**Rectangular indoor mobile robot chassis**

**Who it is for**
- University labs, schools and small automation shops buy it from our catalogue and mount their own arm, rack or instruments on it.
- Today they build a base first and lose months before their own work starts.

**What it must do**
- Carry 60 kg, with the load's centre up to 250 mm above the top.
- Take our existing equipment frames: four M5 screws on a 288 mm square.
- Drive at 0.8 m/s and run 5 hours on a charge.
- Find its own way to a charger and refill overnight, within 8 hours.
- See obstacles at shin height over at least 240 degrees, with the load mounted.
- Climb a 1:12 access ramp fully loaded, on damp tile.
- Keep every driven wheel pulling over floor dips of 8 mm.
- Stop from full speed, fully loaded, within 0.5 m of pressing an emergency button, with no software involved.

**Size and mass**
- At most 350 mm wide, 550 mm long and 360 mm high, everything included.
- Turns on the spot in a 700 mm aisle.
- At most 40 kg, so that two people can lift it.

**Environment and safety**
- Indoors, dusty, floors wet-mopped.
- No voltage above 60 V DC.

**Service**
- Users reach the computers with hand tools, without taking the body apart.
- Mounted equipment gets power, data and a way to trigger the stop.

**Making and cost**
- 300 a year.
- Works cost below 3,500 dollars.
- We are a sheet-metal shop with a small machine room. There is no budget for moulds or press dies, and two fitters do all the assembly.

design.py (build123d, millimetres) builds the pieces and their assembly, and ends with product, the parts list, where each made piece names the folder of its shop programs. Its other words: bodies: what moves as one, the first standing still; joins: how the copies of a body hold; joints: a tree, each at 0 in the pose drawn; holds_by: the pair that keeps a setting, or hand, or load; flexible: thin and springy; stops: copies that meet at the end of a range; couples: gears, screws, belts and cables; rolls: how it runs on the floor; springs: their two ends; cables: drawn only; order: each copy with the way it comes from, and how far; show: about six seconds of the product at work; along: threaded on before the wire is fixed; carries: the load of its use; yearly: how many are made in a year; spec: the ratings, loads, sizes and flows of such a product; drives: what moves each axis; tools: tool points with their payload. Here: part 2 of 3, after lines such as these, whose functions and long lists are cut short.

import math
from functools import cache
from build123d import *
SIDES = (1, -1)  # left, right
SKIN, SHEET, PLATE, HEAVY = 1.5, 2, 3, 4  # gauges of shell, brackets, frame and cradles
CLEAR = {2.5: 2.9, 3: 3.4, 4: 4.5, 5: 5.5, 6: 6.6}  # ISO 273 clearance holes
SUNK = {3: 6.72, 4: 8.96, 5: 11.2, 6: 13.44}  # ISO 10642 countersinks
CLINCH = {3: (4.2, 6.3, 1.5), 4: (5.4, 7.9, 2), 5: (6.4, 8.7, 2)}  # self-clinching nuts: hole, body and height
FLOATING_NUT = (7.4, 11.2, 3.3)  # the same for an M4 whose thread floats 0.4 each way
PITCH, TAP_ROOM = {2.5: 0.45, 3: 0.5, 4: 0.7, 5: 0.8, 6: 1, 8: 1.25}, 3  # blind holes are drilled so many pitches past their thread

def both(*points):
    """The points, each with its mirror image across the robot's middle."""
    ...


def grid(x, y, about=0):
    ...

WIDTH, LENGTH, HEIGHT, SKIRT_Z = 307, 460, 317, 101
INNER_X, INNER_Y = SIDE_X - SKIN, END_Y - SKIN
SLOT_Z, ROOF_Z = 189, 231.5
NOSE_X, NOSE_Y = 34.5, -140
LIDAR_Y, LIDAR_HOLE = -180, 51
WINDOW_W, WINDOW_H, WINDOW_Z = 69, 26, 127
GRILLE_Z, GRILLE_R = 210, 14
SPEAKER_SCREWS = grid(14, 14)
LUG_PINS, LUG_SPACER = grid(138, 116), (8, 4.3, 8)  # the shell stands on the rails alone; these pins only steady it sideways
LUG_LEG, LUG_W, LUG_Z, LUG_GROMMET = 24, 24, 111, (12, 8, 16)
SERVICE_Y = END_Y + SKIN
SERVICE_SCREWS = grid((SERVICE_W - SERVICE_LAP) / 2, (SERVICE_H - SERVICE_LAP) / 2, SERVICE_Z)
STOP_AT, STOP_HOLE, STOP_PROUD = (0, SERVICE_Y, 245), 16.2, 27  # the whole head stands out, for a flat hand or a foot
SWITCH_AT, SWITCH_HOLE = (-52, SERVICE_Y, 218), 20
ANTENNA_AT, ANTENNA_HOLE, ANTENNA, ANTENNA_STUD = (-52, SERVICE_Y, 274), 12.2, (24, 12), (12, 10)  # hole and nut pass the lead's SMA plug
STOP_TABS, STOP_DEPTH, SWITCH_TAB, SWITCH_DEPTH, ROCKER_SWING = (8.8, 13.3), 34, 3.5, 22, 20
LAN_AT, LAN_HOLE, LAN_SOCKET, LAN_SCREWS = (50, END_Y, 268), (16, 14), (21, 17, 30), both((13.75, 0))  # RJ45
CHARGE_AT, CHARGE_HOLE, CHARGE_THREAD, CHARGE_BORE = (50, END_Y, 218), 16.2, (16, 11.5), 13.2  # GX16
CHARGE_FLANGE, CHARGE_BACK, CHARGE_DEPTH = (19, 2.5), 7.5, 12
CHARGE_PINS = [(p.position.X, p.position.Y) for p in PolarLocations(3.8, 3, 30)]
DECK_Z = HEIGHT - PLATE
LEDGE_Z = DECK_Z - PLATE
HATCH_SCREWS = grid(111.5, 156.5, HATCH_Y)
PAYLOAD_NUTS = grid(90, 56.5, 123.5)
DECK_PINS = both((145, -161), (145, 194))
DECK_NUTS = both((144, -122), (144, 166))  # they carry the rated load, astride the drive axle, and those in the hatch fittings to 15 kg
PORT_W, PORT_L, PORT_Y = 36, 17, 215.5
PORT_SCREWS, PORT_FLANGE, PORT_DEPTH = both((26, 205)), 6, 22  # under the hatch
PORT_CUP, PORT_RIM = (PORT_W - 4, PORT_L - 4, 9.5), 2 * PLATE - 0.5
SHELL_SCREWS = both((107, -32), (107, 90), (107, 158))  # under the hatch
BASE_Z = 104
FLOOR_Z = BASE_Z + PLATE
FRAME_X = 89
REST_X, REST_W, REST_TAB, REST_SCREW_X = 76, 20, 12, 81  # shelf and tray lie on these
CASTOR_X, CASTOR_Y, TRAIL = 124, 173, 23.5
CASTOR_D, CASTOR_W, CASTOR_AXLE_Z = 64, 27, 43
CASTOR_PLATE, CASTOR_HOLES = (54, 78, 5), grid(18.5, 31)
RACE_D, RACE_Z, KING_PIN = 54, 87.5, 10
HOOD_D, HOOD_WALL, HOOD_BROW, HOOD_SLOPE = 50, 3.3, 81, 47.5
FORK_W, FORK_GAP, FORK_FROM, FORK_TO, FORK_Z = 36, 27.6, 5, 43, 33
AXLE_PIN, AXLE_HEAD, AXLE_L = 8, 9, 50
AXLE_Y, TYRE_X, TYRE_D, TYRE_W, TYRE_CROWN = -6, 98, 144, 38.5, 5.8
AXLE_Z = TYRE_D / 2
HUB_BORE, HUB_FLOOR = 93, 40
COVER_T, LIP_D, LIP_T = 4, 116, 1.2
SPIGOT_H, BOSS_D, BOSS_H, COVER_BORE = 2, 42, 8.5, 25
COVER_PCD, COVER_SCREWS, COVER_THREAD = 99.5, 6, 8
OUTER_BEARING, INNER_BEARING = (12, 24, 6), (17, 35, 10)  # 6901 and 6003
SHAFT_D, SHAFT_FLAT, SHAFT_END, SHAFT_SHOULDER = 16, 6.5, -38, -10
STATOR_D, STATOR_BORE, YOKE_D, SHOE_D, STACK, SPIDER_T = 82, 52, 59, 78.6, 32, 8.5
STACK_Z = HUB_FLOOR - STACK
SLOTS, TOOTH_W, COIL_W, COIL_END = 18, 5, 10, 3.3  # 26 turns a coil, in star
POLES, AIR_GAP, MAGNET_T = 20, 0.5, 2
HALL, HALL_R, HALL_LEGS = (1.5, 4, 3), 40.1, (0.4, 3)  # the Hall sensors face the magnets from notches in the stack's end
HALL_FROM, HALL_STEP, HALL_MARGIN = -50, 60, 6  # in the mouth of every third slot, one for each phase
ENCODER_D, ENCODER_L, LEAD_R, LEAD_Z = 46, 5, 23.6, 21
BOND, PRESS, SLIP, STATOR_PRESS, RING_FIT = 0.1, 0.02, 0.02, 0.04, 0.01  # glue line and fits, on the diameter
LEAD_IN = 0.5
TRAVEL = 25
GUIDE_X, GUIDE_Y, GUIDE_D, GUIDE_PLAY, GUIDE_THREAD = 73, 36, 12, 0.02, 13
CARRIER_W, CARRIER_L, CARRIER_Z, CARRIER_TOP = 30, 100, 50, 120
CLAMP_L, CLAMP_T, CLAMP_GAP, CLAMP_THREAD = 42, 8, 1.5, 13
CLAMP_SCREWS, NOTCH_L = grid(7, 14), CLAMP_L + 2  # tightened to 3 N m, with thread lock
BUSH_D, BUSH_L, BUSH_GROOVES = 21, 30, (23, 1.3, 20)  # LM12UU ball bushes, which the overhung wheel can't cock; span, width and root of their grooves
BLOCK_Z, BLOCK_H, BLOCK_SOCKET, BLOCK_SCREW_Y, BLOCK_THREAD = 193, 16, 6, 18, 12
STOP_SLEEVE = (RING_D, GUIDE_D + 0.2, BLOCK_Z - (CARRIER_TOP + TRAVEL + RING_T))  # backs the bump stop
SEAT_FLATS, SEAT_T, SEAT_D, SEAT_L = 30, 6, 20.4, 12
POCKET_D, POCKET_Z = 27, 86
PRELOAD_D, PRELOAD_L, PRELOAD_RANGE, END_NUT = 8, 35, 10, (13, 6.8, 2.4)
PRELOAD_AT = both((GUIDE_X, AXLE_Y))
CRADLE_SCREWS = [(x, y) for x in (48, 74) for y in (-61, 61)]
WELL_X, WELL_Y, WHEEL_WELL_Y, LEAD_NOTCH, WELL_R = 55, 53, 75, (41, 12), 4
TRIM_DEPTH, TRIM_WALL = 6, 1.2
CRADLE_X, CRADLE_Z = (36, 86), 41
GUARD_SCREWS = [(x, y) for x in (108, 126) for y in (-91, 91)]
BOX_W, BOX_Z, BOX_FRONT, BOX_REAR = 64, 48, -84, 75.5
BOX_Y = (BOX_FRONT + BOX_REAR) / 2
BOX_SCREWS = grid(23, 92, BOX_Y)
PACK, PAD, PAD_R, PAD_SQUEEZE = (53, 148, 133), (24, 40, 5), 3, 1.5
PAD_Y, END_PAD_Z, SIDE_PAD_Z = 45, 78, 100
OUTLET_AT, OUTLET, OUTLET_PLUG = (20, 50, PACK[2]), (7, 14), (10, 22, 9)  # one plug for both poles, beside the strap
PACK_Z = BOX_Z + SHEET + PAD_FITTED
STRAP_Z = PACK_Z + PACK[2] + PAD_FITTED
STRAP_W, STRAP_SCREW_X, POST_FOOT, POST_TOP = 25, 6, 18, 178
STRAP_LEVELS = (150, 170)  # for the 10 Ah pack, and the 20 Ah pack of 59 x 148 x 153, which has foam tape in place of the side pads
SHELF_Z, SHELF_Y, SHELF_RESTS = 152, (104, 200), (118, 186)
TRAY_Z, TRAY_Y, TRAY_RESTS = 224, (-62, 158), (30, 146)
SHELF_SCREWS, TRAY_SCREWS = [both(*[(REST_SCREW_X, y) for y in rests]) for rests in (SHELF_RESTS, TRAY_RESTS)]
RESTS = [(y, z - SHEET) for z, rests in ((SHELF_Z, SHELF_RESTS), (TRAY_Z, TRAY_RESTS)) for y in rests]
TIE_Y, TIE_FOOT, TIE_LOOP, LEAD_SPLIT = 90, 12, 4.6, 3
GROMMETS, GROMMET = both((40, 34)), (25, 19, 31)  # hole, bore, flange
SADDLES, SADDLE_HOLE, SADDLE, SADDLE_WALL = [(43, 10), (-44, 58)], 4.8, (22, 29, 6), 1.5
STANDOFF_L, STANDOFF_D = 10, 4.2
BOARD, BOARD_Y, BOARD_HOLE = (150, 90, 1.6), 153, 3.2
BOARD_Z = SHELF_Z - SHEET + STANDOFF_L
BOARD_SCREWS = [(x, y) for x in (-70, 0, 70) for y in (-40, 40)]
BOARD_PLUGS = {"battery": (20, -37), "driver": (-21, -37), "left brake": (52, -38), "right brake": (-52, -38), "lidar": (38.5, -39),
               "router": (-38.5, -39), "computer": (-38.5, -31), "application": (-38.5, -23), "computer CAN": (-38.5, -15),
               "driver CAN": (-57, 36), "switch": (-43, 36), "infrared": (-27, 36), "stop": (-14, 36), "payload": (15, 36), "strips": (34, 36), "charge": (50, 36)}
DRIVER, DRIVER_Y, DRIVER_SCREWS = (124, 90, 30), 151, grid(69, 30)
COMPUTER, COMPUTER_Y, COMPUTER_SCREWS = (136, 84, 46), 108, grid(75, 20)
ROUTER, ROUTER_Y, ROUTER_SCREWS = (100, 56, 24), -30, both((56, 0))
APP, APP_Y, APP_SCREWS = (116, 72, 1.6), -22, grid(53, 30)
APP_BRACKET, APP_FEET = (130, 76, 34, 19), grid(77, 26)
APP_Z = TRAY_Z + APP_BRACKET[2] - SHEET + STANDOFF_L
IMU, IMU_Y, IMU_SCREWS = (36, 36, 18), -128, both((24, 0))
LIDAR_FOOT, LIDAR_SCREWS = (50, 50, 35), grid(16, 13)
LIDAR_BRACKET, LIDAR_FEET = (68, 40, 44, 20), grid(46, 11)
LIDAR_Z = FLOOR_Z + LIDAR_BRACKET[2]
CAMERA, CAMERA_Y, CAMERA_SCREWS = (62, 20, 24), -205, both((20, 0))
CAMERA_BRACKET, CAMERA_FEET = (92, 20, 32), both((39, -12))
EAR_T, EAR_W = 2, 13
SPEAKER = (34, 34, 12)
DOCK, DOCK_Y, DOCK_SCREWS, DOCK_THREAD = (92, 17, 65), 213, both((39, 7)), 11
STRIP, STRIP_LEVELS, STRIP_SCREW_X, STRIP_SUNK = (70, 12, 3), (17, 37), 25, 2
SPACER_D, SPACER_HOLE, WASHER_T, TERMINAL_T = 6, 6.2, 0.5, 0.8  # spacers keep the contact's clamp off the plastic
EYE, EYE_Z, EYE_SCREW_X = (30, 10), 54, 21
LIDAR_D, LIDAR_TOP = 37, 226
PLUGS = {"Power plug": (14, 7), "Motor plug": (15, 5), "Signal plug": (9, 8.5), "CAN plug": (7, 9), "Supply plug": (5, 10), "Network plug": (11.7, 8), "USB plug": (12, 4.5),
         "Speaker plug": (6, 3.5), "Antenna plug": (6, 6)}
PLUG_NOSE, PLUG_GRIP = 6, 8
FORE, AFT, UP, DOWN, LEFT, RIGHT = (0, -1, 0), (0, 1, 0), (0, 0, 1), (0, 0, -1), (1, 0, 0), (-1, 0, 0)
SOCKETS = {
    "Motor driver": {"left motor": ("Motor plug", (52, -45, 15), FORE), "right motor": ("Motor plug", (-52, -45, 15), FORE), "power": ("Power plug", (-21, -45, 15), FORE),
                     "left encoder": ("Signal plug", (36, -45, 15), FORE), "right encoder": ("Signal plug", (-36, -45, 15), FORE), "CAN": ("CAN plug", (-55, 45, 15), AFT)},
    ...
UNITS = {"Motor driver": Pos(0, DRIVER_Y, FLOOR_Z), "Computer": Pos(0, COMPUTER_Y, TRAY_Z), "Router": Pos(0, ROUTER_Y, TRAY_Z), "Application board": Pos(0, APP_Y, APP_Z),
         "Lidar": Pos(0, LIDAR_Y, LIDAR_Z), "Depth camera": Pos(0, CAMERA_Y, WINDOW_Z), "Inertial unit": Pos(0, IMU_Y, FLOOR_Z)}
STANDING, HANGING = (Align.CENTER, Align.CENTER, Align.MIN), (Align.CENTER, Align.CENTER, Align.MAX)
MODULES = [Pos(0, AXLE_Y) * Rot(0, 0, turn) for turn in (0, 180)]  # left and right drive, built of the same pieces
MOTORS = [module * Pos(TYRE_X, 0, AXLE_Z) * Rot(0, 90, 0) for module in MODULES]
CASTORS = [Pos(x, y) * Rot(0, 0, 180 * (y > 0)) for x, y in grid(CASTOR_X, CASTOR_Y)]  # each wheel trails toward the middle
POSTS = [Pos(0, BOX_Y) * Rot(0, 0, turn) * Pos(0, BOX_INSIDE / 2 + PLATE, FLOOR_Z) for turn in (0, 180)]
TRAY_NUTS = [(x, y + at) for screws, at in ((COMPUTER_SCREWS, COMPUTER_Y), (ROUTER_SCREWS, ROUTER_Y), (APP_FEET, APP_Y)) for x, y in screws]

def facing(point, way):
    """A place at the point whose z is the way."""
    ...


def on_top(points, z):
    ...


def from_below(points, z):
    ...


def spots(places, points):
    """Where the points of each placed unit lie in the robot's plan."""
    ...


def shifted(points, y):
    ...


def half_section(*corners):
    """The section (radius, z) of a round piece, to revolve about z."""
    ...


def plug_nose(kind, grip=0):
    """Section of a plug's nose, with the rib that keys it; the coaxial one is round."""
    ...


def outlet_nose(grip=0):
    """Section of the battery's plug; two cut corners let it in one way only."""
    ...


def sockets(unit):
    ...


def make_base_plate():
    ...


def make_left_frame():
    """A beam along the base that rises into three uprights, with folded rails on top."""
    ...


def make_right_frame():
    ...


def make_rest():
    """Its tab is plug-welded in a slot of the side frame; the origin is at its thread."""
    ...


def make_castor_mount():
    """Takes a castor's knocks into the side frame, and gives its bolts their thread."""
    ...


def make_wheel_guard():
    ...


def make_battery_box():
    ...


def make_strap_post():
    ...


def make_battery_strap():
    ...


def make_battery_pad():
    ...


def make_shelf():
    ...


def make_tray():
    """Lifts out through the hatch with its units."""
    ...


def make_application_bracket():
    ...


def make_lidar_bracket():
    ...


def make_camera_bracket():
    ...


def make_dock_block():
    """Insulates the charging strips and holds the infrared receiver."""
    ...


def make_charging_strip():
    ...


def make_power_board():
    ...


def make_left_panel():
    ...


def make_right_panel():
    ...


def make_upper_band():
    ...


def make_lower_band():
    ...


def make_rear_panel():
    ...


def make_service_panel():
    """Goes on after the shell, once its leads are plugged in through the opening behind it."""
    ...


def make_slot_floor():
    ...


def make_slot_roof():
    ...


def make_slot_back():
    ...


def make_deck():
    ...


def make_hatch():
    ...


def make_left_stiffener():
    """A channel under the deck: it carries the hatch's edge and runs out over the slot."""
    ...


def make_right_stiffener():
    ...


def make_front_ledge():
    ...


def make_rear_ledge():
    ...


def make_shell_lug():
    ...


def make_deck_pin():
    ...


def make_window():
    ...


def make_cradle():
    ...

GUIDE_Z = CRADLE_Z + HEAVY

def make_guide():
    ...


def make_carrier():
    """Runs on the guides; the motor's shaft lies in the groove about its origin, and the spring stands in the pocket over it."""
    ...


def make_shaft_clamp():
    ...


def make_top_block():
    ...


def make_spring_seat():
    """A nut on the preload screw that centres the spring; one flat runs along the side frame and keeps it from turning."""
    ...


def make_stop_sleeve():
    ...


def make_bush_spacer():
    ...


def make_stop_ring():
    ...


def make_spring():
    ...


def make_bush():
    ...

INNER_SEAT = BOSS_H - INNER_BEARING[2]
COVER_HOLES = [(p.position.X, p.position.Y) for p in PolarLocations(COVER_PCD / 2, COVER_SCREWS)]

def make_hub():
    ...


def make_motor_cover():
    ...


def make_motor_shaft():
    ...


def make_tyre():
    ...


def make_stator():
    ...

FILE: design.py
def make_winding():
    inner, outer = YOKE_D / 2 + 0.3, SHOE_D / 2 - 0.6
    with BuildPart() as coil:
        with BuildSketch(Plane.YZ.offset(inner)):
            with Locations((0, STACK_Z + STACK / 2)):
                RectangleRounded(COIL_W, STACK + 2 * COIL_END, 3)
                Rectangle(TOOTH_W, STACK, mode=Mode.SUBTRACT)
        extrude(amount=outer - inner)
    with BuildPart() as winding:
        with PolarLocations(0, SLOTS):
            add(coil.part)
        revolve(half_section((STATOR_BORE / 2 + 0.5, STACK_Z - 2.5), (inner + 1, STACK_Z - 2.5), (inner + 1, STACK_Z - 0.5), (STATOR_BORE / 2 + 0.5, STACK_Z - 0.5)), Axis.Z)  # links between the coils
        with BuildSketch(Plane.XZ):  # sleeved phase joints
            Polygon((LEAD_R, STACK_Z), (LEAD_R + 1.5, STACK_Z - 1.5), (inner, STACK_Z - 1.5), (inner, STACK_Z - 0.5), (LEAD_R + 1.6, STACK_Z - 0.5), (LEAD_R + 1.6, LEAD_Z + 3), (LEAD_R, LEAD_Z + 3), align=None)
        extrude(amount=5, dir=FORE)
    return winding.part


def make_hall_board():
    top = STACK_Z - COIL_END
    with BuildPart() as board:
        section = half_section((LEAD_R, top - 1.6), (STATOR_D / 2, top - 1.6), (STATOR_D / 2, top), (LEAD_R, top))
        revolve(Rot(0, 0, HALL_FROM - HALL_MARGIN) * section, Axis.Z, 2 * (HALL_STEP + HALL_MARGIN))
        with Locations((LEAD_R + 0.8, 2.8, top)):  # encoder reader and the lead's socket
            Box(1.6, 4.6, LEAD_Z + 3 - top, align=STANDING)
        with Locations((0, 0, STACK_Z)):
            with PolarLocations(HALL_R, 3, HALL_FROM, 3 * HALL_STEP):  # Hall sensors, on their legs
                Box(*HALL_LEGS, COIL_END, align=HANGING)
                Box(*HALL, align=STANDING)
    return board.part


def make_magnet_ring():
    bore = STATOR_D / 2 + AIR_GAP
    with BuildPart() as ring:
        with BuildSketch(Plane.XY.offset(HUB_FLOOR)):
            Circle((HUB_BORE - BOND) / 2)
            Circle(bore, mode=Mode.SUBTRACT)
            with PolarLocations(bore, POLES):
                Rectangle(2 * MAGNET_T, 1.2, mode=Mode.SUBTRACT)
        extrude(amount=-STACK)
    return ring.part


def make_encoder_ring():
    with BuildPart() as ring:
        with Locations((0, 0, SPIGOT_H)):
            Cylinder(ENCODER_D / 2, ENCODER_L, align=STANDING)
        Hole((BOSS_D + BOND) / 2)
    return ring.part


def make_bearing_ring(bearing, outer):
    bore, outside, width = bearing
    race = bore + 0.32 * (outside - bore)
    with BuildPart() as ring:
        Cylinder((outside if outer else race) / 2, width, align=STANDING)
        Hole((race + 0.4 if outer else bore) / 2)
        chamfer(ring.edges().filter_by(GeomType.CIRCLE).group_by(SortBy.RADIUS)[-1 if outer else 0], 0.3)
    return ring.part


# ---------------------------------------------------------------- castor, about its swivel axis, trailing toward +y

def make_castor_plate():
    with BuildPart() as plate:
        with BuildSketch(Plane.XY.offset(BASE_Z)):
            RectangleRounded(*CASTOR_PLATE[:2], 5)
        extrude(amount=-CASTOR_PLATE[2])
        with Locations(*from_below(CASTOR_HOLES, BASE_Z - CASTOR_PLATE[2])):
            CounterSinkHole(CLEAR[6] / 2, SUNK[6] / 2, counter_sink_angle=90)
        with Locations((0, 0, RACE_Z)):
            Cylinder(RACE_D / 2, BASE_Z - RACE_Z, align=STANDING)
            Cylinder(KING_PIN / 2, RACE_Z - HOOD_BROW + 0.2, align=HANGING)
        with Locations((0, 0, HOOD_BROW - 0.2)):
            Cylinder(KING_PIN * 0.8, 2, align=HANGING)
    return plate.part


def make_castor_fork():
    top, r = RACE_Z - 0.1, HOOD_D / 2
    with BuildPart() as fork:
        with Locations((0, 0, top)):
            Cylinder(r, top - FORK_Z, align=HANGING)
        with Locations((0, 0, HOOD_BROW)):
            Cylinder(r - HOOD_WALL, top, align=HANGING, mode=Mode.SUBTRACT)
        with Locations((0, (FORK_FROM + FORK_TO) / 2, HOOD_BROW)):  # legs
            Box(FORK_W, FORK_TO - FORK_FROM, HOOD_BROW - FORK_Z, align=HANGING)
            Box(FORK_W, FORK_TO - FORK_FROM, top - HOOD_BROW, align=STANDING)
        with BuildSketch(Plane.XZ):  # the arch over the wheel
            with Locations((0, FORK_Z)):
                SlotOverall(2 * (CASTOR_AXLE_Z + CASTOR_D / 2 + 1 - FORK_Z), FORK_GAP, rotation=90)
        extrude(amount=-FORK_TO, mode=Mode.SUBTRACT)
        with BuildSketch(Plane.XY.offset(FORK_Z)):  # the legs stand free behind the hood
            with Locations((0, FORK_TO)):
                Rectangle(FORK_GAP, FORK_TO + r)
            Circle(r, mode=Mode.SUBTRACT)
        extrude(amount=top, mode=Mode.SUBTRACT)
        with Locations((0, 0, HOOD_BROW - 2.4)):  # room for the king pin's head
            Cylinder(KING_PIN, 2.4, align=STANDING, mode=Mode.SUBTRACT)
        with Locations(Pos(0, -r, HOOD_BROW) * Rot(-HOOD_SLOPE, 0, 0)):  # the hood's slanted mouth
            Box(4 * HOOD_D, 4 * HOOD_D, HOOD_D, align=HANGING, mode=Mode.SUBTRACT)
        with Locations((0, 0, top)):
            Hole(KING_PIN / 2 + 0.1, top - HOOD_BROW)
        with Locations(facing((0, TRAIL, CASTOR_AXLE_Z), LEFT)):
            Cylinder(AXLE_HEAD / 2, AXLE_L)
            Cylinder(AXLE_HEAD, FORK_GAP, mode=Mode.SUBTRACT)
            Cylinder(AXLE_PIN / 2, AXLE_L)
    return fork.part


def make_castor_wheel():
    with BuildPart() as wheel:
        with BuildSketch(Plane.XZ):
            SlotOverall(CASTOR_D, CASTOR_W)
            split(bisect_by=Plane.YZ)
        revolve(axis=Axis.Z)
        Hole(AXLE_PIN / 2 + 0.1)
    return wheel.part


# ---------------------------------------------------------------- bought units

def boxed_unit(name, size, screws, fins=0):
    """A case with sockets, on a foot plate with screw ears; its lid may be finned."""
    width, length, height = size
    with BuildPart() as unit:
        with BuildSketch():
            RectangleRounded(width, length, 3)
        extrude(amount=height)
        with BuildSketch():
            RectangleRounded(width + 2 * EAR_W, 2 * max(y for _, y in screws) + EAR_W, 3)
            with Locations(*screws):
                Circle(CLEAR[3] / 2, mode=Mode.SUBTRACT)
        extrude(amount=EAR_T)
        if fins:
            with Locations((0, 0, height)):
                with GridLocations(width / fins, 0, fins - 1, 1):
                    Box(0.6 * width / fins, length, height / 5, align=HANGING, mode=Mode.SUBTRACT)
        for socket in sockets(name):
            extrude(socket, -PLUG_NOSE, mode=Mode.SUBTRACT)
    return unit.part


def make_motor_driver():
    return boxed_unit("Motor driver", DRIVER, DRIVER_SCREWS, fins=14)


def make_computer():
    return boxed_unit("Computer", COMPUTER, COMPUTER_SCREWS, fins=16)


def make_router():
    return boxed_unit("Router", ROUTER, ROUTER_SCREWS)


def make_inertial_unit():
    return boxed_unit("Inertial unit", IMU, IMU_SCREWS)


def make_application_board():
    with BuildPart() as board:
        Box(*APP, align=STANDING)
        with Locations(*APP_SCREWS):
            Hole(BOARD_HOLE / 2)
        with Locations((15, 0, APP[2])):  # processor's heat sink
            Box(40, 36, 3, align=STANDING)
            with GridLocations(5.5, 0, 8, 1):
                Box(1.5, 36, 12, align=STANDING)
        for (kind, point, way), socket in zip(SOCKETS["Application board"].values(), sockets("Application board")):
            with Locations(facing(point, way)):
                Box(PLUGS[kind][0] + 4, 2 * (point[2] - APP[2]), 2 * PLUG_NOSE, align=HANGING)
            extrude(socket, -PLUG_NOSE, mode=Mode.SUBTRACT)
    return board.part


def make_battery():
    with BuildPart() as pack:
        Box(*PACK, align=STANDING)
        fillet(pack.edges().filter_by(Axis.X), 5)
        extrude(Pos(OUTLET_AT) * outlet_nose(PRESS), -PLUG_NOSE, mode=Mode.SUBTRACT)
    return pack.part


def make_battery_plug():
    """Right-angled; its two wires leave toward -y."""
    with BuildPart() as plug:
        Box(*OUTLET_PLUG, align=STANDING)
        chamfer(plug.edges().group_by(Axis.Z)[-1], 1)
        extrude(outlet_nose(), -PLUG_NOSE)
    return plug.part


def make_antenna():
    with BuildPart() as antenna:
        Cylinder(ANTENNA[0] / 2, ANTENNA[1], align=STANDING)
        fillet(antenna.edges().group_by(Axis.Z)[-1], 4)
        Cylinder(ANTENNA_STUD[0] / 2, ANTENNA_STUD[1], align=HANGING)
    return antenna.part


def make_lidar():
    with BuildPart() as lidar:
        with BuildSketch():
            RectangleRounded(*LIDAR_FOOT[:2], 4)
        extrude(amount=LIDAR_FOOT[2])
        Cylinder(LIDAR_D / 2, LIDAR_TOP - LIDAR_Z, align=STANDING)
        chamfer(lidar.edges().group_by(Axis.Z)[-1], LEAD_IN)
        with Locations(*LIDAR_SCREWS):
            Hole(3 / 2, 6)
        for socket in sockets("Lidar"):
            extrude(socket, -PLUG_NOSE, mode=Mode.SUBTRACT)
    return lidar.part


def make_depth_camera():
    width, depth, height = CAMERA
    with BuildPart() as camera:
        with BuildSketch(Plane.XZ):
            RectangleRounded(width, height, 4)
        extrude(amount=depth)
        with Locations(*[facing((x, -depth, 0), FORE) for x in (-20, 0, 20)]):  # two lenses and the projector
            Hole(4.5, 1)
        with Locations(*[facing((x, 0, z), AFT) for x, z in CAMERA_SCREWS]):
            Hole(3 / 2, 6)
        extrude(sockets("Depth camera")[0], -PLUG_NOSE, mode=Mode.SUBTRACT)
    return camera.part


def make_speaker():
    with BuildPart() as speaker:
        with BuildSketch():
            RectangleRounded(*SPEAKER[:2], 2)
            with Locations(*SPEAKER_SCREWS):
                Circle(2.5 / 2, mode=Mode.SUBTRACT)
        extrude(amount=4)
        revolve(half_section((0, 4), (GRILLE_R + 1, 4), (10, 8), (10, SPEAKER[2]), (0, SPEAKER[2])), Axis.Z)
        Cone(GRILLE_R + 1, 5, 4, align=STANDING, mode=Mode.SUBTRACT)
    return speaker.part


def make_infrared_receiver():
    with BuildPart() as receiver:
        with BuildSketch():
            SlotOverall(*EYE)
        extrude(amount=DOCK[1])
        with BuildSketch():
            RectangleRounded(2 * EYE_SCREW_X + 8, EYE[1] + 4, 2)
            with Locations(*both((EYE_SCREW_X, 0))):
                Circle(CLEAR[3] / 2, mode=Mode.SUBTRACT)
        extrude(amount=-EAR_T)
        Box(EYE[0] + 2, EYE[1] + 4, 8, align=HANGING)
    return receiver.part


def make_payload_socket():
    with BuildPart() as socket:
        with BuildSketch():
            with Locations((0, -3)):
                RectangleRounded(2 * PORT_SCREWS[0][0] + 10, PORT_L + 8, 2)
            with Locations(*shifted(PORT_SCREWS, -PORT_Y)):
                Circle(3 / 2, mode=Mode.SUBTRACT)
        extrude(amount=-PORT_FLANGE)
        Box(PORT_W, PORT_L, PORT_DEPTH, align=HANGING)
        Box(PORT_W - 1, PORT_L - 1, PORT_RIM, align=STANDING)
        with Locations((0, 0, PORT_RIM)):
            Box(PORT_CUP[0] - PRESS, PORT_CUP[1] - PRESS, PORT_CUP[2], align=HANGING, mode=Mode.SUBTRACT)
    return socket.part


def make_blanking_plug():
    """Seals the payload socket flush, and closes the stop loop in it."""
    with BuildPart() as plug:
        Box(*PORT_CUP, align=HANGING)
        chamfer(plug.edges().group_by(Axis.Z)[0], LEAD_IN)
        with Locations((0, PORT_CUP[1] / 2)):  # nick for a blade
            Box(6, 2, 3, mode=Mode.SUBTRACT)
    return plug.part


def make_network_socket():
    width, height, depth = LAN_SOCKET
    with BuildPart() as socket:
        with BuildSketch():
            SlotCenterToCenter(2 * LAN_SCREWS[0][0], 10)
            with Locations(*LAN_SCREWS):
                Circle(3 / 2, mode=Mode.SUBTRACT)
        extrude(amount=-PORT_FLANGE)
        with BuildSketch():
            RectangleRounded(width, height, 2)
        extrude(amount=-depth)
        extrude(plug_nose("Network plug"), -depth / 2, mode=Mode.SUBTRACT)
    return socket.part


def make_charge_socket():
    d, front = CHARGE_THREAD
    with BuildPart() as socket:
        Cylinder(d / 2, front, align=STANDING)
        chamfer(socket.edges().group_by(Axis.Z)[-1], 0.4)
        Cylinder(d / 2, CHARGE_BACK, align=HANGING)
        Cylinder(CHARGE_FLANGE[0] / 2, CHARGE_FLANGE[1], align=HANGING)
        with Locations((0, 0, 1)):
            Cylinder(CHARGE_BORE / 2, front, align=STANDING, mode=Mode.SUBTRACT)
            with Locations((0, CHARGE_BORE / 2)):  # keyway
                Box(2.2, 1.2, front, align=STANDING, mode=Mode.SUBTRACT)
        with Locations(*on_top(CHARGE_PINS, -CHARGE_DEPTH)):
            Cylinder(1, CHARGE_DEPTH + front - 2, align=STANDING)
    return socket.part


def make_plug(kind):
    w, h = PLUGS[kind]
    with BuildPart() as plug:
        extrude(plug_nose(kind), -PLUG_NOSE)
        if w == h:
            Cylinder((w + 3) / 2, PLUG_GRIP, align=STANDING)
        else:
            Box(w + 2, h + 3, PLUG_GRIP, align=STANDING)
        chamfer(plug.edges().group_by(Axis.Z)[-1], 1)
    return plug.part


def make_ring_terminal():
    with BuildPart() as terminal:
        with BuildSketch():
            Circle(2.8)
            Rectangle(9, 4, align=(Align.MIN, Align.CENTER))
            Circle(1.6, mode=Mode.SUBTRACT)
        extrude(amount=TERMINAL_T)
        with Locations(facing((6, 0, 2.2), LEFT)):
            Cylinder(2.2, 10, align=STANDING)
    return terminal.part


def make_grommet(hole, bore, flange):
    with BuildPart() as grommet:
        with Locations((0, 0, 1), (0, 0, -SHEET - 1)):
            Cylinder(flange / 2, 2)
        fillet(grommet.edges().filter_by(GeomType.CIRCLE), 0.8)
        Cylinder(hole / 2, SHEET, align=HANGING)
        Hole(bore / 2)
    return grommet.part


def make_wire_saddle():
    width, height, depth = SADDLE
    stem = SADDLE_HOLE / 2 - 0.1
    with BuildPart() as saddle:
        with BuildSketch(Plane.XZ):
            with Locations((0, -height / 2 - SADDLE_WALL)):
                RectangleRounded(width + 2 * SADDLE_WALL, height + 2 * SADDLE_WALL, 2 + SADDLE_WALL)
                RectangleRounded(width, height, 2, mode=Mode.SUBTRACT)
            with Locations((0, -height - SADDLE_WALL)):  # the wires are pushed in through this gap
                Rectangle(1, 4 * SADDLE_WALL, mode=Mode.SUBTRACT)
        extrude(amount=depth / 2, both=True)
        revolve(half_section((0, 0), (stem, 0), (stem, SHEET), (stem + 0.6, SHEET), (stem - 1, SHEET + 4), (0, SHEET + 4)), Axis.Z)  # split barb
        Box(1.4, 2 * depth, SHEET + 4, align=STANDING, mode=Mode.SUBTRACT)
    return saddle.part


def make_edge_trim():
    """Clips over the base's edge, which lies toward -x."""
    with BuildPart() as trim:
        with BuildSketch(Plane.XZ):
            with Locations((TRIM_WALL, PLATE / 2)):
                RectangleRounded(TRIM_DEPTH + TRIM_WALL, PLATE + 2 * TRIM_WALL, 0.5, align=(Align.MAX, Align.CENTER))
            Rectangle(2 * TRIM_DEPTH, PLATE, align=(Align.MAX, Align.MIN), mode=Mode.SUBTRACT)
        extrude(amount=LEAD_NOTCH[1] - WELL_R, both=True)
    return trim.part


def make_tie_mount():
    height = SOCKETS["Motor driver"]["left motor"][1][2]
    with BuildPart() as mount:
        Box(TIE_FOOT, TIE_FOOT, 2, align=STANDING)
        Box(3, 4, height, align=STANDING)
        with Locations(facing((0, 0, height), AFT)):
            Cylinder(TIE_LOOP / 2 + 1.2, 4)
            Hole(TIE_LOOP / 2)
    return mount.part


def make_stop_body():
    with BuildPart() as body:
        Cylinder(10, 5, align=STANDING)
        fillet(body.edges().group_by(Axis.Z)[-1], 1.2)
        Cylinder(8, 9.5, align=HANGING)
        with Locations((0, 0, 5)):
            Hole(6.7, 5)
    return body.part


def make_stop_head():
    with BuildPart() as head:
        with Locations((0, 0, STOP_PROUD)):
            Cylinder(15, 14, align=HANGING)
        fillet(head.edges().group_by(Axis.Z)[-1], 7)
        fillet(head.edges().group_by(Axis.Z)[0], 1.5)
        with Locations((0, 0, 4.2)):
            Cylinder(6.55, 20, align=STANDING)
    return head.part


def make_stop_nut():
    with BuildPart() as nut:
        with BuildSketch(Plane.XY.offset(-SHEET)):
            Circle(10)
            with PolarLocations(10, 12):
                Circle(1, mode=Mode.SUBTRACT)
            Circle(8, mode=Mode.SUBTRACT)
        extrude(amount=-4)
    return nut.part


def make_stop_contacts():
    with BuildPart() as contacts:
        with Locations((0, 0, -9.5)):
            Box(20, 20, 6, align=HANGING)
            fillet(contacts.edges().filter_by(Axis.Z), 2)
            with GridLocations(STOP_TABS[0], 0, 2, 1):
                Box(8.5, 17.8, 18.5, align=HANGING)
            with GridLocations(*STOP_TABS, 2, 2):
                Box(2.8, 0.5, STOP_DEPTH - 9.5, align=HANGING)
    return contacts.part


def make_switch_body():
    r = SWITCH_HOLE / 2 - 0.15
    with BuildPart() as body:
        Cylinder(11.5, 2, align=STANDING)
        fillet(body.edges().group_by(Axis.Z)[-1], 1)
        Cylinder(r, 14, align=HANGING)
        with BuildSketch(Plane.XZ):  # sprung wings
            Polygon((r - 1, -0.8), (r - 1, -13), (r - 0.2, -13), (r + 0.9, -2.9), (r + 0.15, -SKIN), (r, -0.8), align=None)
            mirror(about=Plane.YZ)
        extrude(amount=2.5, both=True)
        Sphere(8.5, mode=Mode.SUBTRACT)
        with Locations((0, SWITCH_TAB, -13), (0, -SWITCH_TAB, -13)):
            Box(4.8, 0.8, SWITCH_DEPTH - 13, align=HANGING)
    return body.part


def make_switch_rocker():
    r, tip = 8.3, ROCKER_SWING / 2
    with BuildPart() as rocker:
        with Locations(Rot(tip, 0, 0)):
            Sphere(r)
            with Locations((0, 0, -r / 2)):
                Box(2 * r, 2 * r, r, align=HANGING, mode=Mode.SUBTRACT)
            for side, align in zip(SIDES, (Align.MIN, Align.MAX)):
                with Locations(Pos(0, 0, 1.8) * Rot(side * tip, 0, 0)):
                    Box(3 * r, 3 * r, 2 * r, align=(Align.CENTER, align, Align.MIN), mode=Mode.SUBTRACT)
    return rocker.part


# ---------------------------------------------------------------- fasteners

KEYS = {2.5: 1.5, 3: 2, 4: 2.5, 5: 3, 6: 4}
CAP_HEADS = {5: (8.5, 4), 8: (13, 6)}  # ISO 4762: head and key


@cache
def make_button_screw(d, length):
    r, h = {2.5: 2.35, 3: 2.85, 4: 3.8, 5: 4.75, 6: 5.25}[d], 0.55 * d
    with BuildPart() as screw:
        with BuildSketch(Plane.XZ):
            with BuildLine():
                Polyline((0.45 * r, h), (0, h), (0, -length), (0.4 * d, -length), (d / 2, 0.1 * d - length), (d / 2, 0), (r, 0), (r, 0.15 * h))
                RadiusArc((r, 0.15 * h), (0.45 * r, h), -1.1 * r)
            make_face()
        revolve(axis=Axis.Z)
        with BuildSketch(Plane.XY.offset(h)):
            RegularPolygon(KEYS[d] / 2, 6, major_radius=False)
        extrude(amount=-0.6 * h, mode=Mode.SUBTRACT)
    return screw.part


@cache
def make_sunk_screw(d, length):
    head = (SUNK[d] - d) / 2
    with BuildPart() as screw:
        revolve(half_section((0, 0), (0, -length), (0.4 * d, -length), (d / 2, 0.1 * d - length), (d / 2, -head), (SUNK[d] / 2, 0)), Axis.Z)
        with BuildSketch():
            RegularPolygon(KEYS[d] / 2, 6, major_radius=False)
        extrude(amount=-0.7 * head, mode=Mode.SUBTRACT)
    return screw.part


@cache
def make_cap_screw(d, length):
    head, key = CAP_HEADS[d]
    with BuildPart() as screw:
        revolve(half_section((0, d), (0, -length), (0.4 * d, -length), (d / 2, 0.1 * d - length), (d / 2, 0), (head / 2, 0), (head / 2, 0.9 * d), (0.45 * head, d)), Axis.Z)
        with BuildSketch(Plane.XY.offset(d)):
            RegularPolygon(key / 2, 6, major_radius=False)
        extrude(amount=-0.55 * d, mode=Mode.SUBTRACT)
    return screw.part


def make_nut(d, flats, height, collar=0):
    with BuildPart() as nut:
        with BuildSketch():
            RegularPolygon(flats / 2, 6, major_radius=False)
        extrude(amount=height)
        if collar:  # holds the nylon ring
            Cylinder(0.45 * flats, height + collar, align=STANDING)
        Hole(d / 2)
    return nut.part


def make_sleeve(outside, bore, length):
    with BuildPart() as sleeve:
        Cylinder(outside / 2, length, align=STANDING)
        Hole(bore / 2)
    return sleeve.part


@cache
def make_clinch_nut(d, floating=False):
    shank, body, height = FLOATING_NUT if floating else CLINCH[d]
    with BuildPart() as nut:
        Cylinder(body / 2, height, align=STANDING)
        Cylinder(shank / 2, 0.9, align=HANGING)
        Hole(d / 2)
    return nut.part


# ---------------------------------------------------------------- assembly

def through_frames(ys, z):
    return [facing((side * (FRAME_X + PLATE), y, z), (side, 0, 0)) for side in SIDES for y in ys]


def placed(shape, places):
    return [place * shape for place in places]


def within(places, *inner):
    return [place * each for place in places for each in inner]


def plugs(kind):
    return placed(make_plug(kind), [place for _, place, _ in PLUGGED[kind]])


GUIDES = within(MODULES, Pos(GUIDE_X, GUIDE_Y), Pos(GUIDE_X, -GUIDE_Y))
CARRIERS = within(MODULES, Pos(GUIDE_X, 0, AXLE_Z))
BLOCKS = within(MODULES, Pos(GUIDE_X, 0, BLOCK_Z))
PLUGGED = {kind: [(unit, place * facing(point, way), way) for unit, place in UNITS.items() for k, point, way in SOCKETS[unit].values() if k == kind] for kind in PLUGS}
STRIP_FACE = DOCK_Y + DOCK[1] - STRIP_SUNK
STRIP_SCREWS = both(*[(STRIP_SCREW_X, FLOOR_Z + z) for z in STRIP_LEVELS])
PAD_SPOTS = [(0, BOX_Y + side * PAD_Y) for side in SIDES]
PADS = [*on_top(PAD_SPOTS, BOX_Z + SHEET), facing((0, BOX_FRONT + SHEET, END_PAD_Z), AFT), facing((0, BOX_REAR - SHEET, END_PAD_Z), FORE),
        *[facing((side * (BOX_W / 2 - SHEET), y, SIDE_PAD_Z), (-side, 0, 0)) for side in SIDES for _, y in PAD_SPOTS], *from_below(PAD_SPOTS, STRAP_Z)]
BATTERY_PLUG = Pos(0, BOX_Y, PACK_Z) * Pos(OUTLET_AT)
TIED = {"motor": -LEAD_SPLIT, "encoder": 0}  # a motor's plug has two leads side by side: one to the motor, one to its brake relay
TIES = [(side * (SOCKETS["Motor driver"][f"left {lead}"][1][0] + aside), TIE_Y) for lead, aside in TIED.items() for side in SIDES]
STOP, SWITCH, LAN, CHARGE = [facing(at, AFT) for at in (STOP_AT, SWITCH_AT, LAN_AT, CHARGE_AT)]

if __name__ == "__main__":
    m3, m4 = make_button_screw(3, 6), make_button_screw(4, 8)
    assembly = Compound(children=[
        Pos(0, 0, BASE_Z) * make_base_plate(),  # Base plate-1
        Location() * make_left_frame(),  # Left frame-1
        Location() * make_right_frame(),  # Right frame-1
        *placed(make_rest(), [Pos(side * REST_SCREW_X, y, z) * Rot(0, 0, 180 * (side < 0)) for side in SIDES for y, z in RESTS]),  # Rest
        *placed(make_castor_mount(), [Pos(x, y, FLOOR_Z) * Rot(0, 0, 180 * (x < 0)) for x, y in grid(CASTOR_X, CASTOR_Y)]),  # Castor mount
        *placed(make_clinch_nut(4), on_top(spots(MODULES, GUARD_SCREWS), FLOOR_Z)),  # Guard nut
        *placed(make_clinch_nut(5), on_top(BOX_SCREWS, FLOOR_Z)),  # Box nut
        *placed(make_clinch_nut(4, floating=True), from_below(SHELL_SCREWS, LEDGE_Z - PLATE)),  # Rail nut
        *placed(make_sleeve(*LUG_SPACER), on_top(LUG_PINS, FLOOR_Z)),  # Lug spacer
        *placed(make_button_screw(4, 12), on_top(LUG_PINS, FLOOR_Z + LUG_SPACER[2])),  # Lug screw
        *placed(make_edge_trim(), within(MODULES, Pos(LEAD_NOTCH[0], 0, BASE_Z))),  # Edge trim
        *placed(make_castor_plate(), CASTORS),  # Castor plate

        *placed(make_castor_fork(), CASTORS),  # Castor fork
        *placed(make_castor_wheel(), within(CASTORS, facing((0, TRAIL, CASTOR_AXLE_Z), LEFT))),  # Castor wheel
        *placed(make_sunk_screw(6, 16), from_below(spots(CASTORS, CASTOR_HOLES), BASE_Z - CASTOR_PLATE[2])),  # Castor bolt
        *placed(make_hub(), MOTORS),  # Hub
        *placed(make_tyre(), MOTORS),  # Tyre
        *placed(make_magnet_ring(), MOTORS),  # Magnet ring
        *placed(make_motor_cover(), MOTORS),  # Motor cover
        *placed(make_encoder_ring(), MOTORS),  # Encoder ring
        *placed(make_sunk_screw(3, 10), within(MOTORS, *from_below(COVER_HOLES, -COVER_T))),  # Cover screw
        *placed(make_bearing_ring(OUTER_BEARING, True), within(MOTORS, Pos(0, 0, HUB_FLOOR))),  # Hub bearing outer
        *placed(make_bearing_ring(OUTER_BEARING, False), within(MOTORS, Pos(0, 0, HUB_FLOOR))),  # Hub bearing inner
        *placed(make_bearing_ring(INNER_BEARING, True), within(MOTORS, Pos(0, 0, INNER_SEAT))),  # Cover bearing outer
        *placed(make_bearing_ring(INNER_BEARING, False), within(MOTORS, Pos(0, 0, INNER_SEAT))),  # Cover bearing inner
        *placed(make_motor_shaft(), MOTORS),  # Motor shaft
        *placed(make_stator(), MOTORS),  # Stator
        *placed(make_winding(), MOTORS),  # Winding
        *placed(make_hall_board(), MOTORS),  # Hall board
        *placed(make_carrier(), CARRIERS),  # Carrier
        *placed(make_shaft_clamp(), within(CARRIERS, Pos(0, 0, -SHAFT_FLAT))),  # Shaft clamp
        *placed(make_cap_screw(5, 20), within(CARRIERS, *from_below(CLAMP_SCREWS, -SHAFT_FLAT - CLAMP_T))),  # Clamp screw
        *placed(make_bush(), within(GUIDES, Pos(0, 0, CARRIER_Z), Pos(0, 0, CARRIER_TOP - BUSH_L))),  # Bush
        *placed(make_bush_spacer(), within(GUIDES, Pos(0, 0, CARRIER_Z + BUSH_L))),  # Bush spacer
        *placed(make_cradle(), MODULES),  # Cradle
        *placed(make_clinch_nut(5), from_below(spots(MODULES, CRADLE_SCREWS), BASE_Z - HEAVY)),  # Cradle nut
        *placed(make_guide(), within(GUIDES, Pos(0, 0, GUIDE_Z))),  # Guide
        *placed(make_sunk_screw(5, 12), within(GUIDES, facing((0, 0, CRADLE_Z), DOWN))),  # Guide foot screw
        *placed(make_stop_ring(), within(GUIDES, Pos(0, 0, GUIDE_Z), Pos(0, 0, CARRIER_TOP + TRAVEL))),  # Stop ring
        *placed(make_stop_sleeve(), within(GUIDES, Pos(0, 0, BLOCK_Z - STOP_SLEEVE[2]))),  # Stop sleeve
        *placed(make_spring(), on_top(PRELOAD_AT, POCKET_Z)),  # Spring
        *placed(make_spring_seat(), within(BLOCKS, Rot(0, 0, 30))),  # Spring seat
        *placed(make_cap_screw(PRELOAD_D, PRELOAD_L), BLOCKS),  # Preload screw
        *placed(make_nut(PRELOAD_D, *END_NUT), within(BLOCKS, facing((0, 0, -SEAT_L - PRELOAD_RANGE), DOWN))),  # End nut
        *placed(make_top_block(), BLOCKS),  # Top block
        *placed(make_cap_screw(5, 20), within(GUIDES, Pos(0, 0, BLOCK_Z + BLOCK_H))),  # Guide head screw
        *placed(make_button_screw(5, 10), on_top(spots(MODULES, CRADLE_SCREWS), FLOOR_Z)),  # Cradle screw
        *placed(make_button_screw(6, 12), through_frames((AXLE_Y - BLOCK_SCREW_Y, AXLE_Y + BLOCK_SCREW_Y), BLOCK_Z + BLOCK_H / 2)),  # Block screw
        *placed(make_wheel_guard(), MODULES),  # Wheel guard
        *placed(m4, from_below(spots(MODULES, GUARD_SCREWS), BASE_Z - SHEET)),  # Guard screw
        Location() * make_battery_box(),  # Battery box-1
        *placed(make_button_screw(5, 8), from_below(BOX_SCREWS, BASE_Z - SHEET)),  # Box screw
        *placed(make_battery_pad(), PADS),  # Battery pad
        Pos(0, BOX_Y, PACK_Z) * make_battery(),  # Battery-1
        BATTERY_PLUG * make_battery_plug(),  # Battery plug-1
        *placed(make_strap_post(), POSTS),  # Strap post
        Pos(0, BOX_Y, STRAP_Z) * make_battery_strap(),  # Battery strap-1
        *placed(make_button_screw(3, 5), within(POSTS, *[facing(p, AFT) for p in both((STRAP_SCREW_X, SHEET, STRAP_LEVELS[0] - FLOOR_Z))])),  # Strap screw
        UNITS["Motor driver"] * make_motor_driver(),  # Motor driver-1
        *placed(m3, on_top(shifted(DRIVER_SCREWS, DRIVER_Y), FLOOR_Z + EAR_T)),  # Driver screw
        *placed(make_tie_mount(), on_top(TIES, FLOOR_Z)),  # Tie mount
        UNITS["Inertial unit"] * make_inertial_unit(),  # Inertial unit-1
        *placed(m3, on_top(shifted(IMU_SCREWS, IMU_Y), FLOOR_Z + EAR_T)),  # Inertial screw
        Pos(0, CAMERA_Y, FLOOR_Z) * make_camera_bracket(),  # Camera bracket-1
        UNITS["Depth camera"] * make_depth_camera(),  # Depth camera-1
        *placed(m3, [facing((x, CAMERA_Y + SHEET, WINDOW_Z + z), AFT) for x, z in CAMERA_SCREWS]),  # Camera screw
        Pos(0, LIDAR_Y, FLOOR_Z) * make_lidar_bracket(),  # Lidar bracket-1
        UNITS["Lidar"] * make_lidar(),  # Lidar-1
        *placed(m3, from_below(shifted(LIDAR_SCREWS, LIDAR_Y), LIDAR_Z - SHEET)),  # Lidar screw
        *placed(m3, on_top(shifted(CAMERA_FEET, CAMERA_Y) + shifted(LIDAR_FEET, LIDAR_Y), FLOOR_Z + SHEET)),  # Sensor foot screw
        Pos(0, DOCK_Y, FLOOR_Z) * make_dock_block(),  # Dock block-1
        *placed(make_charging_strip(), [facing((0, STRIP_FACE, FLOOR_Z + z), AFT) for z in STRIP_LEVELS]),  # Charging strip
        *placed(make_sunk_screw(3, 25), [facing((x, STRIP_FACE + STRIP[2], z), AFT) for x, z in STRIP_SCREWS]),  # Strip screw
        *placed(make_sleeve(SPACER_D, 3.2, STRIP_FACE - DOCK_Y), [facing((x, DOCK_Y, z), AFT) for x, z in STRIP_SCREWS]),  # Strip spacer
        *placed(make_sleeve(7, 3.2, WASHER_T), [facing((x, DOCK_Y, z), FORE) for x, z in STRIP_SCREWS]),  # Strip washer
        *placed(make_ring_terminal(), [facing((x, DOCK_Y - WASHER_T, z), FORE) for x, z in STRIP_SCREWS[::2]]),  # Ring terminal
        *placed(make_nut(3, 5.5, 2.4, 1.6), [facing((x, DOCK_Y - WASHER_T - TERMINAL_T * (x > 0), z), FORE) for x, z in STRIP_SCREWS]),  # Strip nut
        facing((0, DOCK_Y, FLOOR_Z + EYE_Z), AFT) * make_infrared_receiver(),  # Infrared receiver-1
        *placed(make_button_screw(3, 8), [facing(p, FORE) for p in both((EYE_SCREW_X, DOCK_Y - EAR_T, FLOOR_Z + EYE_Z))]),  # Receiver screw
        *placed(make_button_screw(4, 12), from_below(shifted(DOCK_SCREWS, DOCK_Y), BASE_Z)),  # Dock screw
        Pos(0, 0, SHELF_Z) * make_shelf(),  # Shelf-1
        *placed(make_sleeve(STANDOFF_D, 3, STANDOFF_L), on_top(shifted(BOARD_SCREWS, BOARD_Y), BOARD_Z - STANDOFF_L) + on_top(shifted(APP_SCREWS, APP_Y), APP_Z - STANDOFF_L)),  # Standoff
        Pos(0, BOARD_Y, BOARD_Z) * make_power_board(),  # Power board-1
        *placed(m3, on_top(shifted(BOARD_SCREWS, BOARD_Y), BOARD_Z + BOARD[2]) + on_top(shifted(APP_SCREWS, APP_Y), APP_Z + APP[2])),  # Board screw
        *placed(m3, on_top(SHELF_SCREWS, SHELF_Z)),  # Shelf screw
        Pos(0, 0, TRAY_Z) * make_tray(),  # Tray-1
        *placed(make_clinch_nut(3), from_below(TRAY_NUTS, TRAY_Z - SHEET)),  # Tray nut
        *placed(make_grommet(*GROMMET), on_top(GROMMETS, TRAY_Z)),  # Grommet
        *placed(make_wire_saddle(), on_top(SADDLES, TRAY_Z - SHEET)),  # Wire saddle
        *placed(m3, on_top(TRAY_SCREWS, TRAY_Z)),  # Tray screw
        UNITS["Computer"] * make_computer(),  # Computer-1
        UNITS["Router"] * make_router(),  # Router-1
        *placed(m3, on_top(shifted(COMPUTER_SCREWS, COMPUTER_Y) + shifted(ROUTER_SCREWS, ROUTER_Y), TRAY_Z + EAR_T)),  # Unit screw
        Pos(0, APP_Y, TRAY_Z) * make_application_bracket(),  # Application bracket-1
        *placed(m3, on_top(shifted(APP_FEET, APP_Y), TRAY_Z + SHEET)),  # Bracket screw
        UNITS["Application board"] * make_application_board(),  # Application board-1
        *plugs("Power plug"),  # Power plug
        *plugs("Motor plug"),  # Motor plug
        *plugs("Signal plug"),  # Signal plug
        *plugs("CAN plug"),  # CAN plug
        *plugs("Supply plug"),  # Supply plug
        *plugs("Network plug"),  # Network plug
        *plugs("USB plug"),  # USB plug
        *plugs("Speaker plug"),  # Speaker plug
        *plugs("Antenna plug"),  # Antenna plug
        Pos(0, 0, DECK_Z) * make_deck(),  # Deck-1
        *placed(make_deck_pin(), on_top(DECK_PINS, DECK_Z)),  # Deck pin
        Pos(0, 0, DECK_Z) * make_left_stiffener(),  # Left stiffener-1
        Pos(0, 0, DECK_Z) * make_right_stiffener(),  # Right stiffener-1
        Pos(0, 0, DECK_Z) * make_front_ledge(),  # Front ledge-1
        Pos(0, 0, DECK_Z) * make_rear_ledge(),  # Rear ledge-1
        Location() * make_left_panel(),  # Left panel-1
        Location() * make_right_panel(),  # Right panel-1
        *placed(make_shell_lug(), [Pos(x, y, LUG_Z) * Rot(0, 0, 180 * (x < 0)) for x, y in LUG_PINS]),  # Shell lug
        *placed(make_grommet(*LUG_GROMMET), on_top(LUG_PINS, LUG_Z + SHEET)),  # Lug grommet
        Location() * make_rear_panel(),  # Rear panel-1
        *placed(make_clinch_nut(3), [facing((x, INNER_Y, z), FORE) for x, z in SERVICE_SCREWS]),  # Service nut
        Location() * make_upper_band(),  # Upper band-1
        Location() * make_lower_band(),  # Lower band-1
        Pos(0, 0, ROOF_Z) * make_slot_roof(),  # Slot roof-1
        Location() * make_slot_back(),  # Slot back-1
        Pos(0, 0, SLOT_Z - SKIN) * make_slot_floor(),  # Slot floor-1
        facing((0, -INNER_Y, WINDOW_Z), FORE) * make_window(),  # Window-1
        facing((0, NOSE_Y + SKIN, GRILLE_Z), AFT) * make_speaker(),  # Speaker-1
        *placed(make_button_screw(2.5, 6), [facing((x, NOSE_Y, GRILLE_Z + z), FORE) for x, z in SPEAKER_SCREWS]),  # Speaker screw
        Pos(0, PORT_Y, LEDGE_Z) * make_payload_socket(),  # Payload socket-1
        *placed(make_sunk_screw(3, 8), on_top(PORT_SCREWS, DECK_Z)),  # Socket screw
        Pos(0, PORT_Y, LEDGE_Z + PORT_RIM) * make_blanking_plug(),  # Blanking plug-1
        Location() * make_service_panel(),  # Service panel-1
        *placed(m3, [facing((x, SERVICE_Y, z), AFT) for x, z in SERVICE_SCREWS]),  # Service screw
        LAN * make_network_socket(),  # Network socket-1
        *placed(m3, within([LAN], *on_top(LAN_SCREWS, SKIN))),  # Network screw
        CHARGE * make_charge_socket(),  # Charge socket-1
        CHARGE * Pos(0, 0, SKIN) * make_nut(CHARGE_THREAD[0], 18, 2),  # Charge nut-1
        STOP * make_stop_body(),  # Stop body-1
        STOP * make_stop_head(),  # Stop head-1
        STOP * Pos(0, 0, SHEET - SKIN) * make_stop_nut(),  # Stop nut-1
        STOP * make_stop_contacts(),  # Stop contacts-1
        SWITCH * make_switch_body(),  # Switch body-1
        SWITCH * make_switch_rocker(),  # Switch rocker-1
        facing(ANTENNA_AT, AFT) * make_antenna(),  # Antenna-1
        facing(ANTENNA_AT, FORE) * Pos(0, 0, SKIN) * make_nut(ANTENNA_STUD[0], 17, 4),  # Antenna nut-1
        *placed(make_sunk_screw(4, 10), on_top(SHELL_SCREWS, DECK_Z)),  # Shell screw
        Pos(0, 0, DECK_Z) * make_hatch(),  # Hatch-1
        *placed(make_clinch_nut(5), from_below(PAYLOAD_NUTS + DECK_NUTS, DECK_Z)),  # Payload nut
        *placed(make_sunk_screw(3, 8), on_top(HATCH_SCREWS, HEIGHT)),  # Hatch screw
    ])

# ---------------------------------------------------------------- product

WHITE, BLACK = "#e9ebec paint", "#2a2a2c paint"
MOTOR = "frameless outer-rotor hub motor 82 x 32, 36 V 150 W, 5 N m, 6 A, class H, Hall sensors and thermistor"
CASTOR = "hooded swivel castor, top plate 54 x 78, 64 x 27 polyurethane, 40 kg"
STOP_BUTTON, MAIN_SWITCH = "emergency stop button 16 mm, 30 mm head, twist release, 2 NC", "round rocker switch, hole 20, on-off, 10 A 250 V"
PUCK, GX16 = "Wi-Fi puck antenna 2.4 and 5 GHz, M12 stud and nut, with coaxial lead", "round panel socket GX16 with nut, 3 pins, 7 A"
HANDS = {"left": 1, "right": 2}
CORNERS = {"front left": 1, "front right": 2, "rear left": 3, "rear right": 4}


def made(material, finish, *names, **more):
    return {name: {"folder": name.lower().replace(" ", "_"), "material": material, "finish": finish, **more} for name in names}


def bought(what, material, finish, grams, **more):
    return {"bought": what, "material": material, "finish": finish, "grams": grams, **more}


def standard(what, *names, **more):
    return {name: {"bought": what, **more} for name in names}


def tapped(d, points, way, depth):
    return [{"male": False, "d": d, "pitch": PITCH[d], "from": list(p), "to": list(Vector(p) + Vector(way) * depth)} for p in points]


def run(name, count, of=1):
    """Names of the of-th lot of count copies."""
    return [f"{name}-{k}" for k in range((of - 1) * count + 1, of * count + 1)]


def put(copies, way=None, travel=30):
    step = {"put": [copies] if isinstance(copies, str) else copies}
    return {**step, "from": list(way), "travel": travel} if way else step


def built(name, steps, way, travel):
    """A group that is built aside, and the step that fits it."""
    return [{"group": name, "steps": steps}, put("@" + name, way, travel)]


def castor_steps(k):
    parts, bolts = [f"Castor {part}-{k}" for part in ("plate", "fork", "wheel")], run("Castor bolt", 4, k)
    aside = [0, math.copysign(TRAIL, CASTORS[k - 1].position.Y), 0]  # the fork is swivelled, not shifted, off the two bolts over its legs
    return [put(parts, DOWN), put(bolts[:2], DOWN), {**put(bolts[2:], DOWN), "aside": {part: aside for part in parts[1:]}}]


def drive_steps(hand, k):
    out, inward = (LEFT, RIGHT) if k == 1 else (RIGHT, LEFT)
    bushes, rings = run("Bush", 4, k), run("Stop ring", 4, k)
    cover = [put(f"Motor cover-{k}"), put([f"Cover bearing outer-{k}", f"Cover bearing inner-{k}"], out), put(f"Encoder ring-{k}", out)]
    # The shaft's outer end stands on the anvil, and a sleeve through the cover's bore presses on the bearing's inner ring alone
    stator = [put(f"Motor shaft-{k}"), put([f"Stator-{k}", f"Winding-{k}", f"Hall board-{k}"], out, 60), *built(f"{hand} cover", cover, inward, 60)]
    motor = [put(f"Hub-{k}"), put([f"Hub bearing outer-{k}", f"Hub bearing inner-{k}"], inward, 60), put(f"Magnet ring-{k}", inward, 50), put(f"Tyre-{k}", out, 60),
             *built(f"{hand} stator", stator, inward, 60), put(run("Cover screw", COVER_SCREWS, k), inward)]
    carrier = [put(f"Carrier-{k}"), put(bushes[::2], DOWN, 40), put(run("Bush spacer", 2, k), UP, 50), put(bushes[1::2], UP, 40),
               *built(f"{hand} motor", motor, out, 40), put(f"Shaft clamp-{k}", DOWN), put(run("Clamp screw", 4, k), DOWN)]
    adjuster = [put(f"Preload screw-{k}"), put(f"Spring seat-{k}", DOWN, 60), put(f"End nut-{k}", DOWN)]
    module = [put(f"Cradle-{k}"), put(run("Cradle nut", 4, k), DOWN, 10), put(run("Guide", 2, k), UP, 80), put(run("Guide foot screw", 2, k), DOWN), put(rings[::2], UP, 160), *built(f"{hand} carrier", carrier, UP, 160),
              put(rings[1::2], UP, 60), put(run("Stop sleeve", 2, k), UP, 60), put(f"Spring-{k}", UP, 120), *built(f"{hand} adjuster", adjuster, UP, 60), put(f"Top block-{k}", UP), put(run("Guide head screw", 2, k), UP)]
    return [*built(f"{hand} drive", module, DOWN, 180), put(run("Cradle screw", 4, k), UP), put(run("Block screw", 2, k), out), put(f"Wheel guard-{k}", DOWN, 110), put(run("Guard screw", 4, k), DOWN)]


def plug_steps(reach, *units):
    return [{"put": [f"{kind}-{k}"], "path": [list(Vector(way) * reach), [0, 0, 220]]} for kind, copies in PLUGGED.items() for k, (unit, _, way) in enumerate(copies, 1) if unit in units]


def plug(unit, socket):
    """Where a lead leaves the plug in that socket."""
    _, point, way = SOCKETS[unit][socket]
    return tuple((UNITS[unit] * facing(point, way) * Pos(0, 0, PLUG_GRIP)).position)


def header(name, z=None):
    """The top of that plug on the power board, or the point at z above it."""
    x, y = BOARD_PLUGS[name]
    return x, BOARD_Y + y, z or BOARD_Z + BOARD[2] + 7


def cable(d, colour, *corners, bodies=()):
    """A lead laid through the corners with bends of three diameters and a little more; its first points ride on the bodies."""
    corners = [Vector(c) for c in corners]
    ways = [(b - a).normalized() for a, b in zip(corners, corners[1:])]
    points = [(corners[0], ways[0])]
    for corner, before, after in zip(corners[1:], ways, ways[1:]):
        reach = 3.1 * d * math.tan(math.radians(before.get_angle(after) / 2))
        points += [(corner - before * reach, before), (corner + after * reach, after)]
    points.append((corners[-1], ways[-1]))
    bodies = [*bodies, *["frame"] * len(points)]
    return {"d": d, "finish": f"{colour} rubber", "through": [[body, [round(v, 2) for v in p], [round(v, 3) for v in way]] for body, (p, way) in zip(bodies, points)]}


def pair(d, across, plus, minus, *corners):
    """Two single wires side by side, each so far to one side of the corners."""
    return [cable(d, colour, *[Vector(c) + (side * across, 0, 0) for c in corners]) for side, colour in zip(SIDES, (plus, minus))]


def edge_plug(name):
    """Where a lead enters that plug at the power board's front edge."""
    return BOARD_PLUGS[name][0], BOARD_Y - BOARD[1] / 2, BOARD_Z + BOARD[2] + 4.1


def panel_wire(d, colour, at, tab, depth, name, pin):
    """From a tab behind the service panel to a pin of that plug on the power board, in a loop that lets the panel be held aside."""
    start, end = Vector(at) + (tab[0], -depth, tab[1]), Vector(header(name)) + (pin, 0, 0)
    nest = 1.5 * d * (tab[1] < 0)
    rear, front, top, low = start.Y - 3.5 * d - nest, 168 + nest, at[2] + 36 - nest, 190
    return cable(d, colour, start, (start.X, rear, start.Z), (start.X, rear, top), (start.X, front, top), (end.X, front, low), (end.X, end.Y, low), end)


def panel_lead(d, colour, at, depth, socket):
    """From the service panel to the router, with a bight of slack over the computer."""
    start, x, level = ahead(at, at[1] - depth), plug("Router", socket)[0], 284
    turn = math.copysign(6.5 * d, x)
    return cable(d, colour, start, ahead(at, start[1] - 12), (x + 2 * turn, 160, level), (x + 2 * turn, 70, level), (x + turn, 70, level), (x + turn, 125, level), (x, 125, level), *riser(46, level, "Router", socket))


def battery_wires():
    """They loop beside the strap, so that the pack can be lowered clear of the base before it is unplugged."""
    start, end, top = tuple((BATTERY_PLUG * Pos(0, -OUTLET_PLUG[1] / 2, OUTLET_PLUG[2] / 2)).position), edge_plug("battery"), TRAY_Z - 10
    return pair(3.6, 2.5, "black", "red", start, ahead(start, -30), (start[0], -30, top), (end[0], 93, top), ahead(end, 93), end)


def motor_lead(hand, k, socket, d, across):
    """From the stator through the hollow shaft, which is sealed round it with silicone, up through the base's notch, and in a free arch back to the driver."""
    inside = [(MOTORS[k - 1] * Pos(p)).position for p in ((LEAD_R, across, LEAD_Z), (0, across, LEAD_Z), (0, across, SHAFT_END - 14))]
    x, y, z = plug("Motor driver", f"{hand} {socket}")
    x, arch = x + SIDES[k - 1] * TIED[socket], 156 - 2 * (inside[-1].Y - AXLE_Y)
    return cable(d, "black", *inside, (inside[-1].X, inside[-1].Y, arch), (x, y - 28, arch), (x, y - 28, z), (x, y, z), bodies=[f"{hand} carrier"] * 7)


def brake_lead(hand, k):
    """The three phases, from the motor's plug up to their brake relay."""
    x, y, z = plug("Motor driver", f"{hand} motor")
    start, end = (x + SIDES[k - 1] * LEAD_SPLIT, y, z), edge_plug(f"{hand} brake")
    return cable(4, "black", start, ahead(start, 82), ahead(end, 82), end)


def riser(y, level, unit, socket):
    """Along at that level, upright at y (through a grommet, if from under the tray), and into a plug."""
    x, _, z = end = plug(unit, socket)
    return (x, y, level), (x, y, z), end


def ahead(point, y):
    return point[0], y, point[2]


def charging_wire(colour, z, x, pin):
    y, end = DOCK_Y - WASHER_T - 2.2, Vector(header("strips")) + Vector(pin, 0, 0)
    return cable(2.4, colour, (STRIP_SCREW_X + 16, y, FLOOR_Z + z), (x, y, FLOOR_Z + z), (x, y, 183 + pin / 2), (end.X, end.Y, 183 + pin / 2), end)


FRAMES, PANELS = ["Left frame-1", "Right frame-1"], ["Left panel-1", "Right panel-1"]
SHELL_WELDS = [*[("Deck-1", c) for c in (*run("Deck pin", 4), "Left stiffener-1", "Right stiffener-1", "Front ledge-1", "Rear ledge-1", "Rear panel-1", "Upper band-1")],
               *[(side, c) for side in PANELS for c in ("Deck-1", "Rear panel-1", "Upper band-1", "Lower band-1", "Slot roof-1", "Slot floor-1")],
               *[(PANELS[1 - k % 2], f"Shell lug-{k}") for k in range(1, 5)],
               ("Upper band-1", "Slot roof-1"), ("Lower band-1", "Slot floor-1"), ("Slot back-1", "Slot roof-1"), ("Slot back-1", "Slot floor-1")]  # TIG; seams ground flush, edges broken
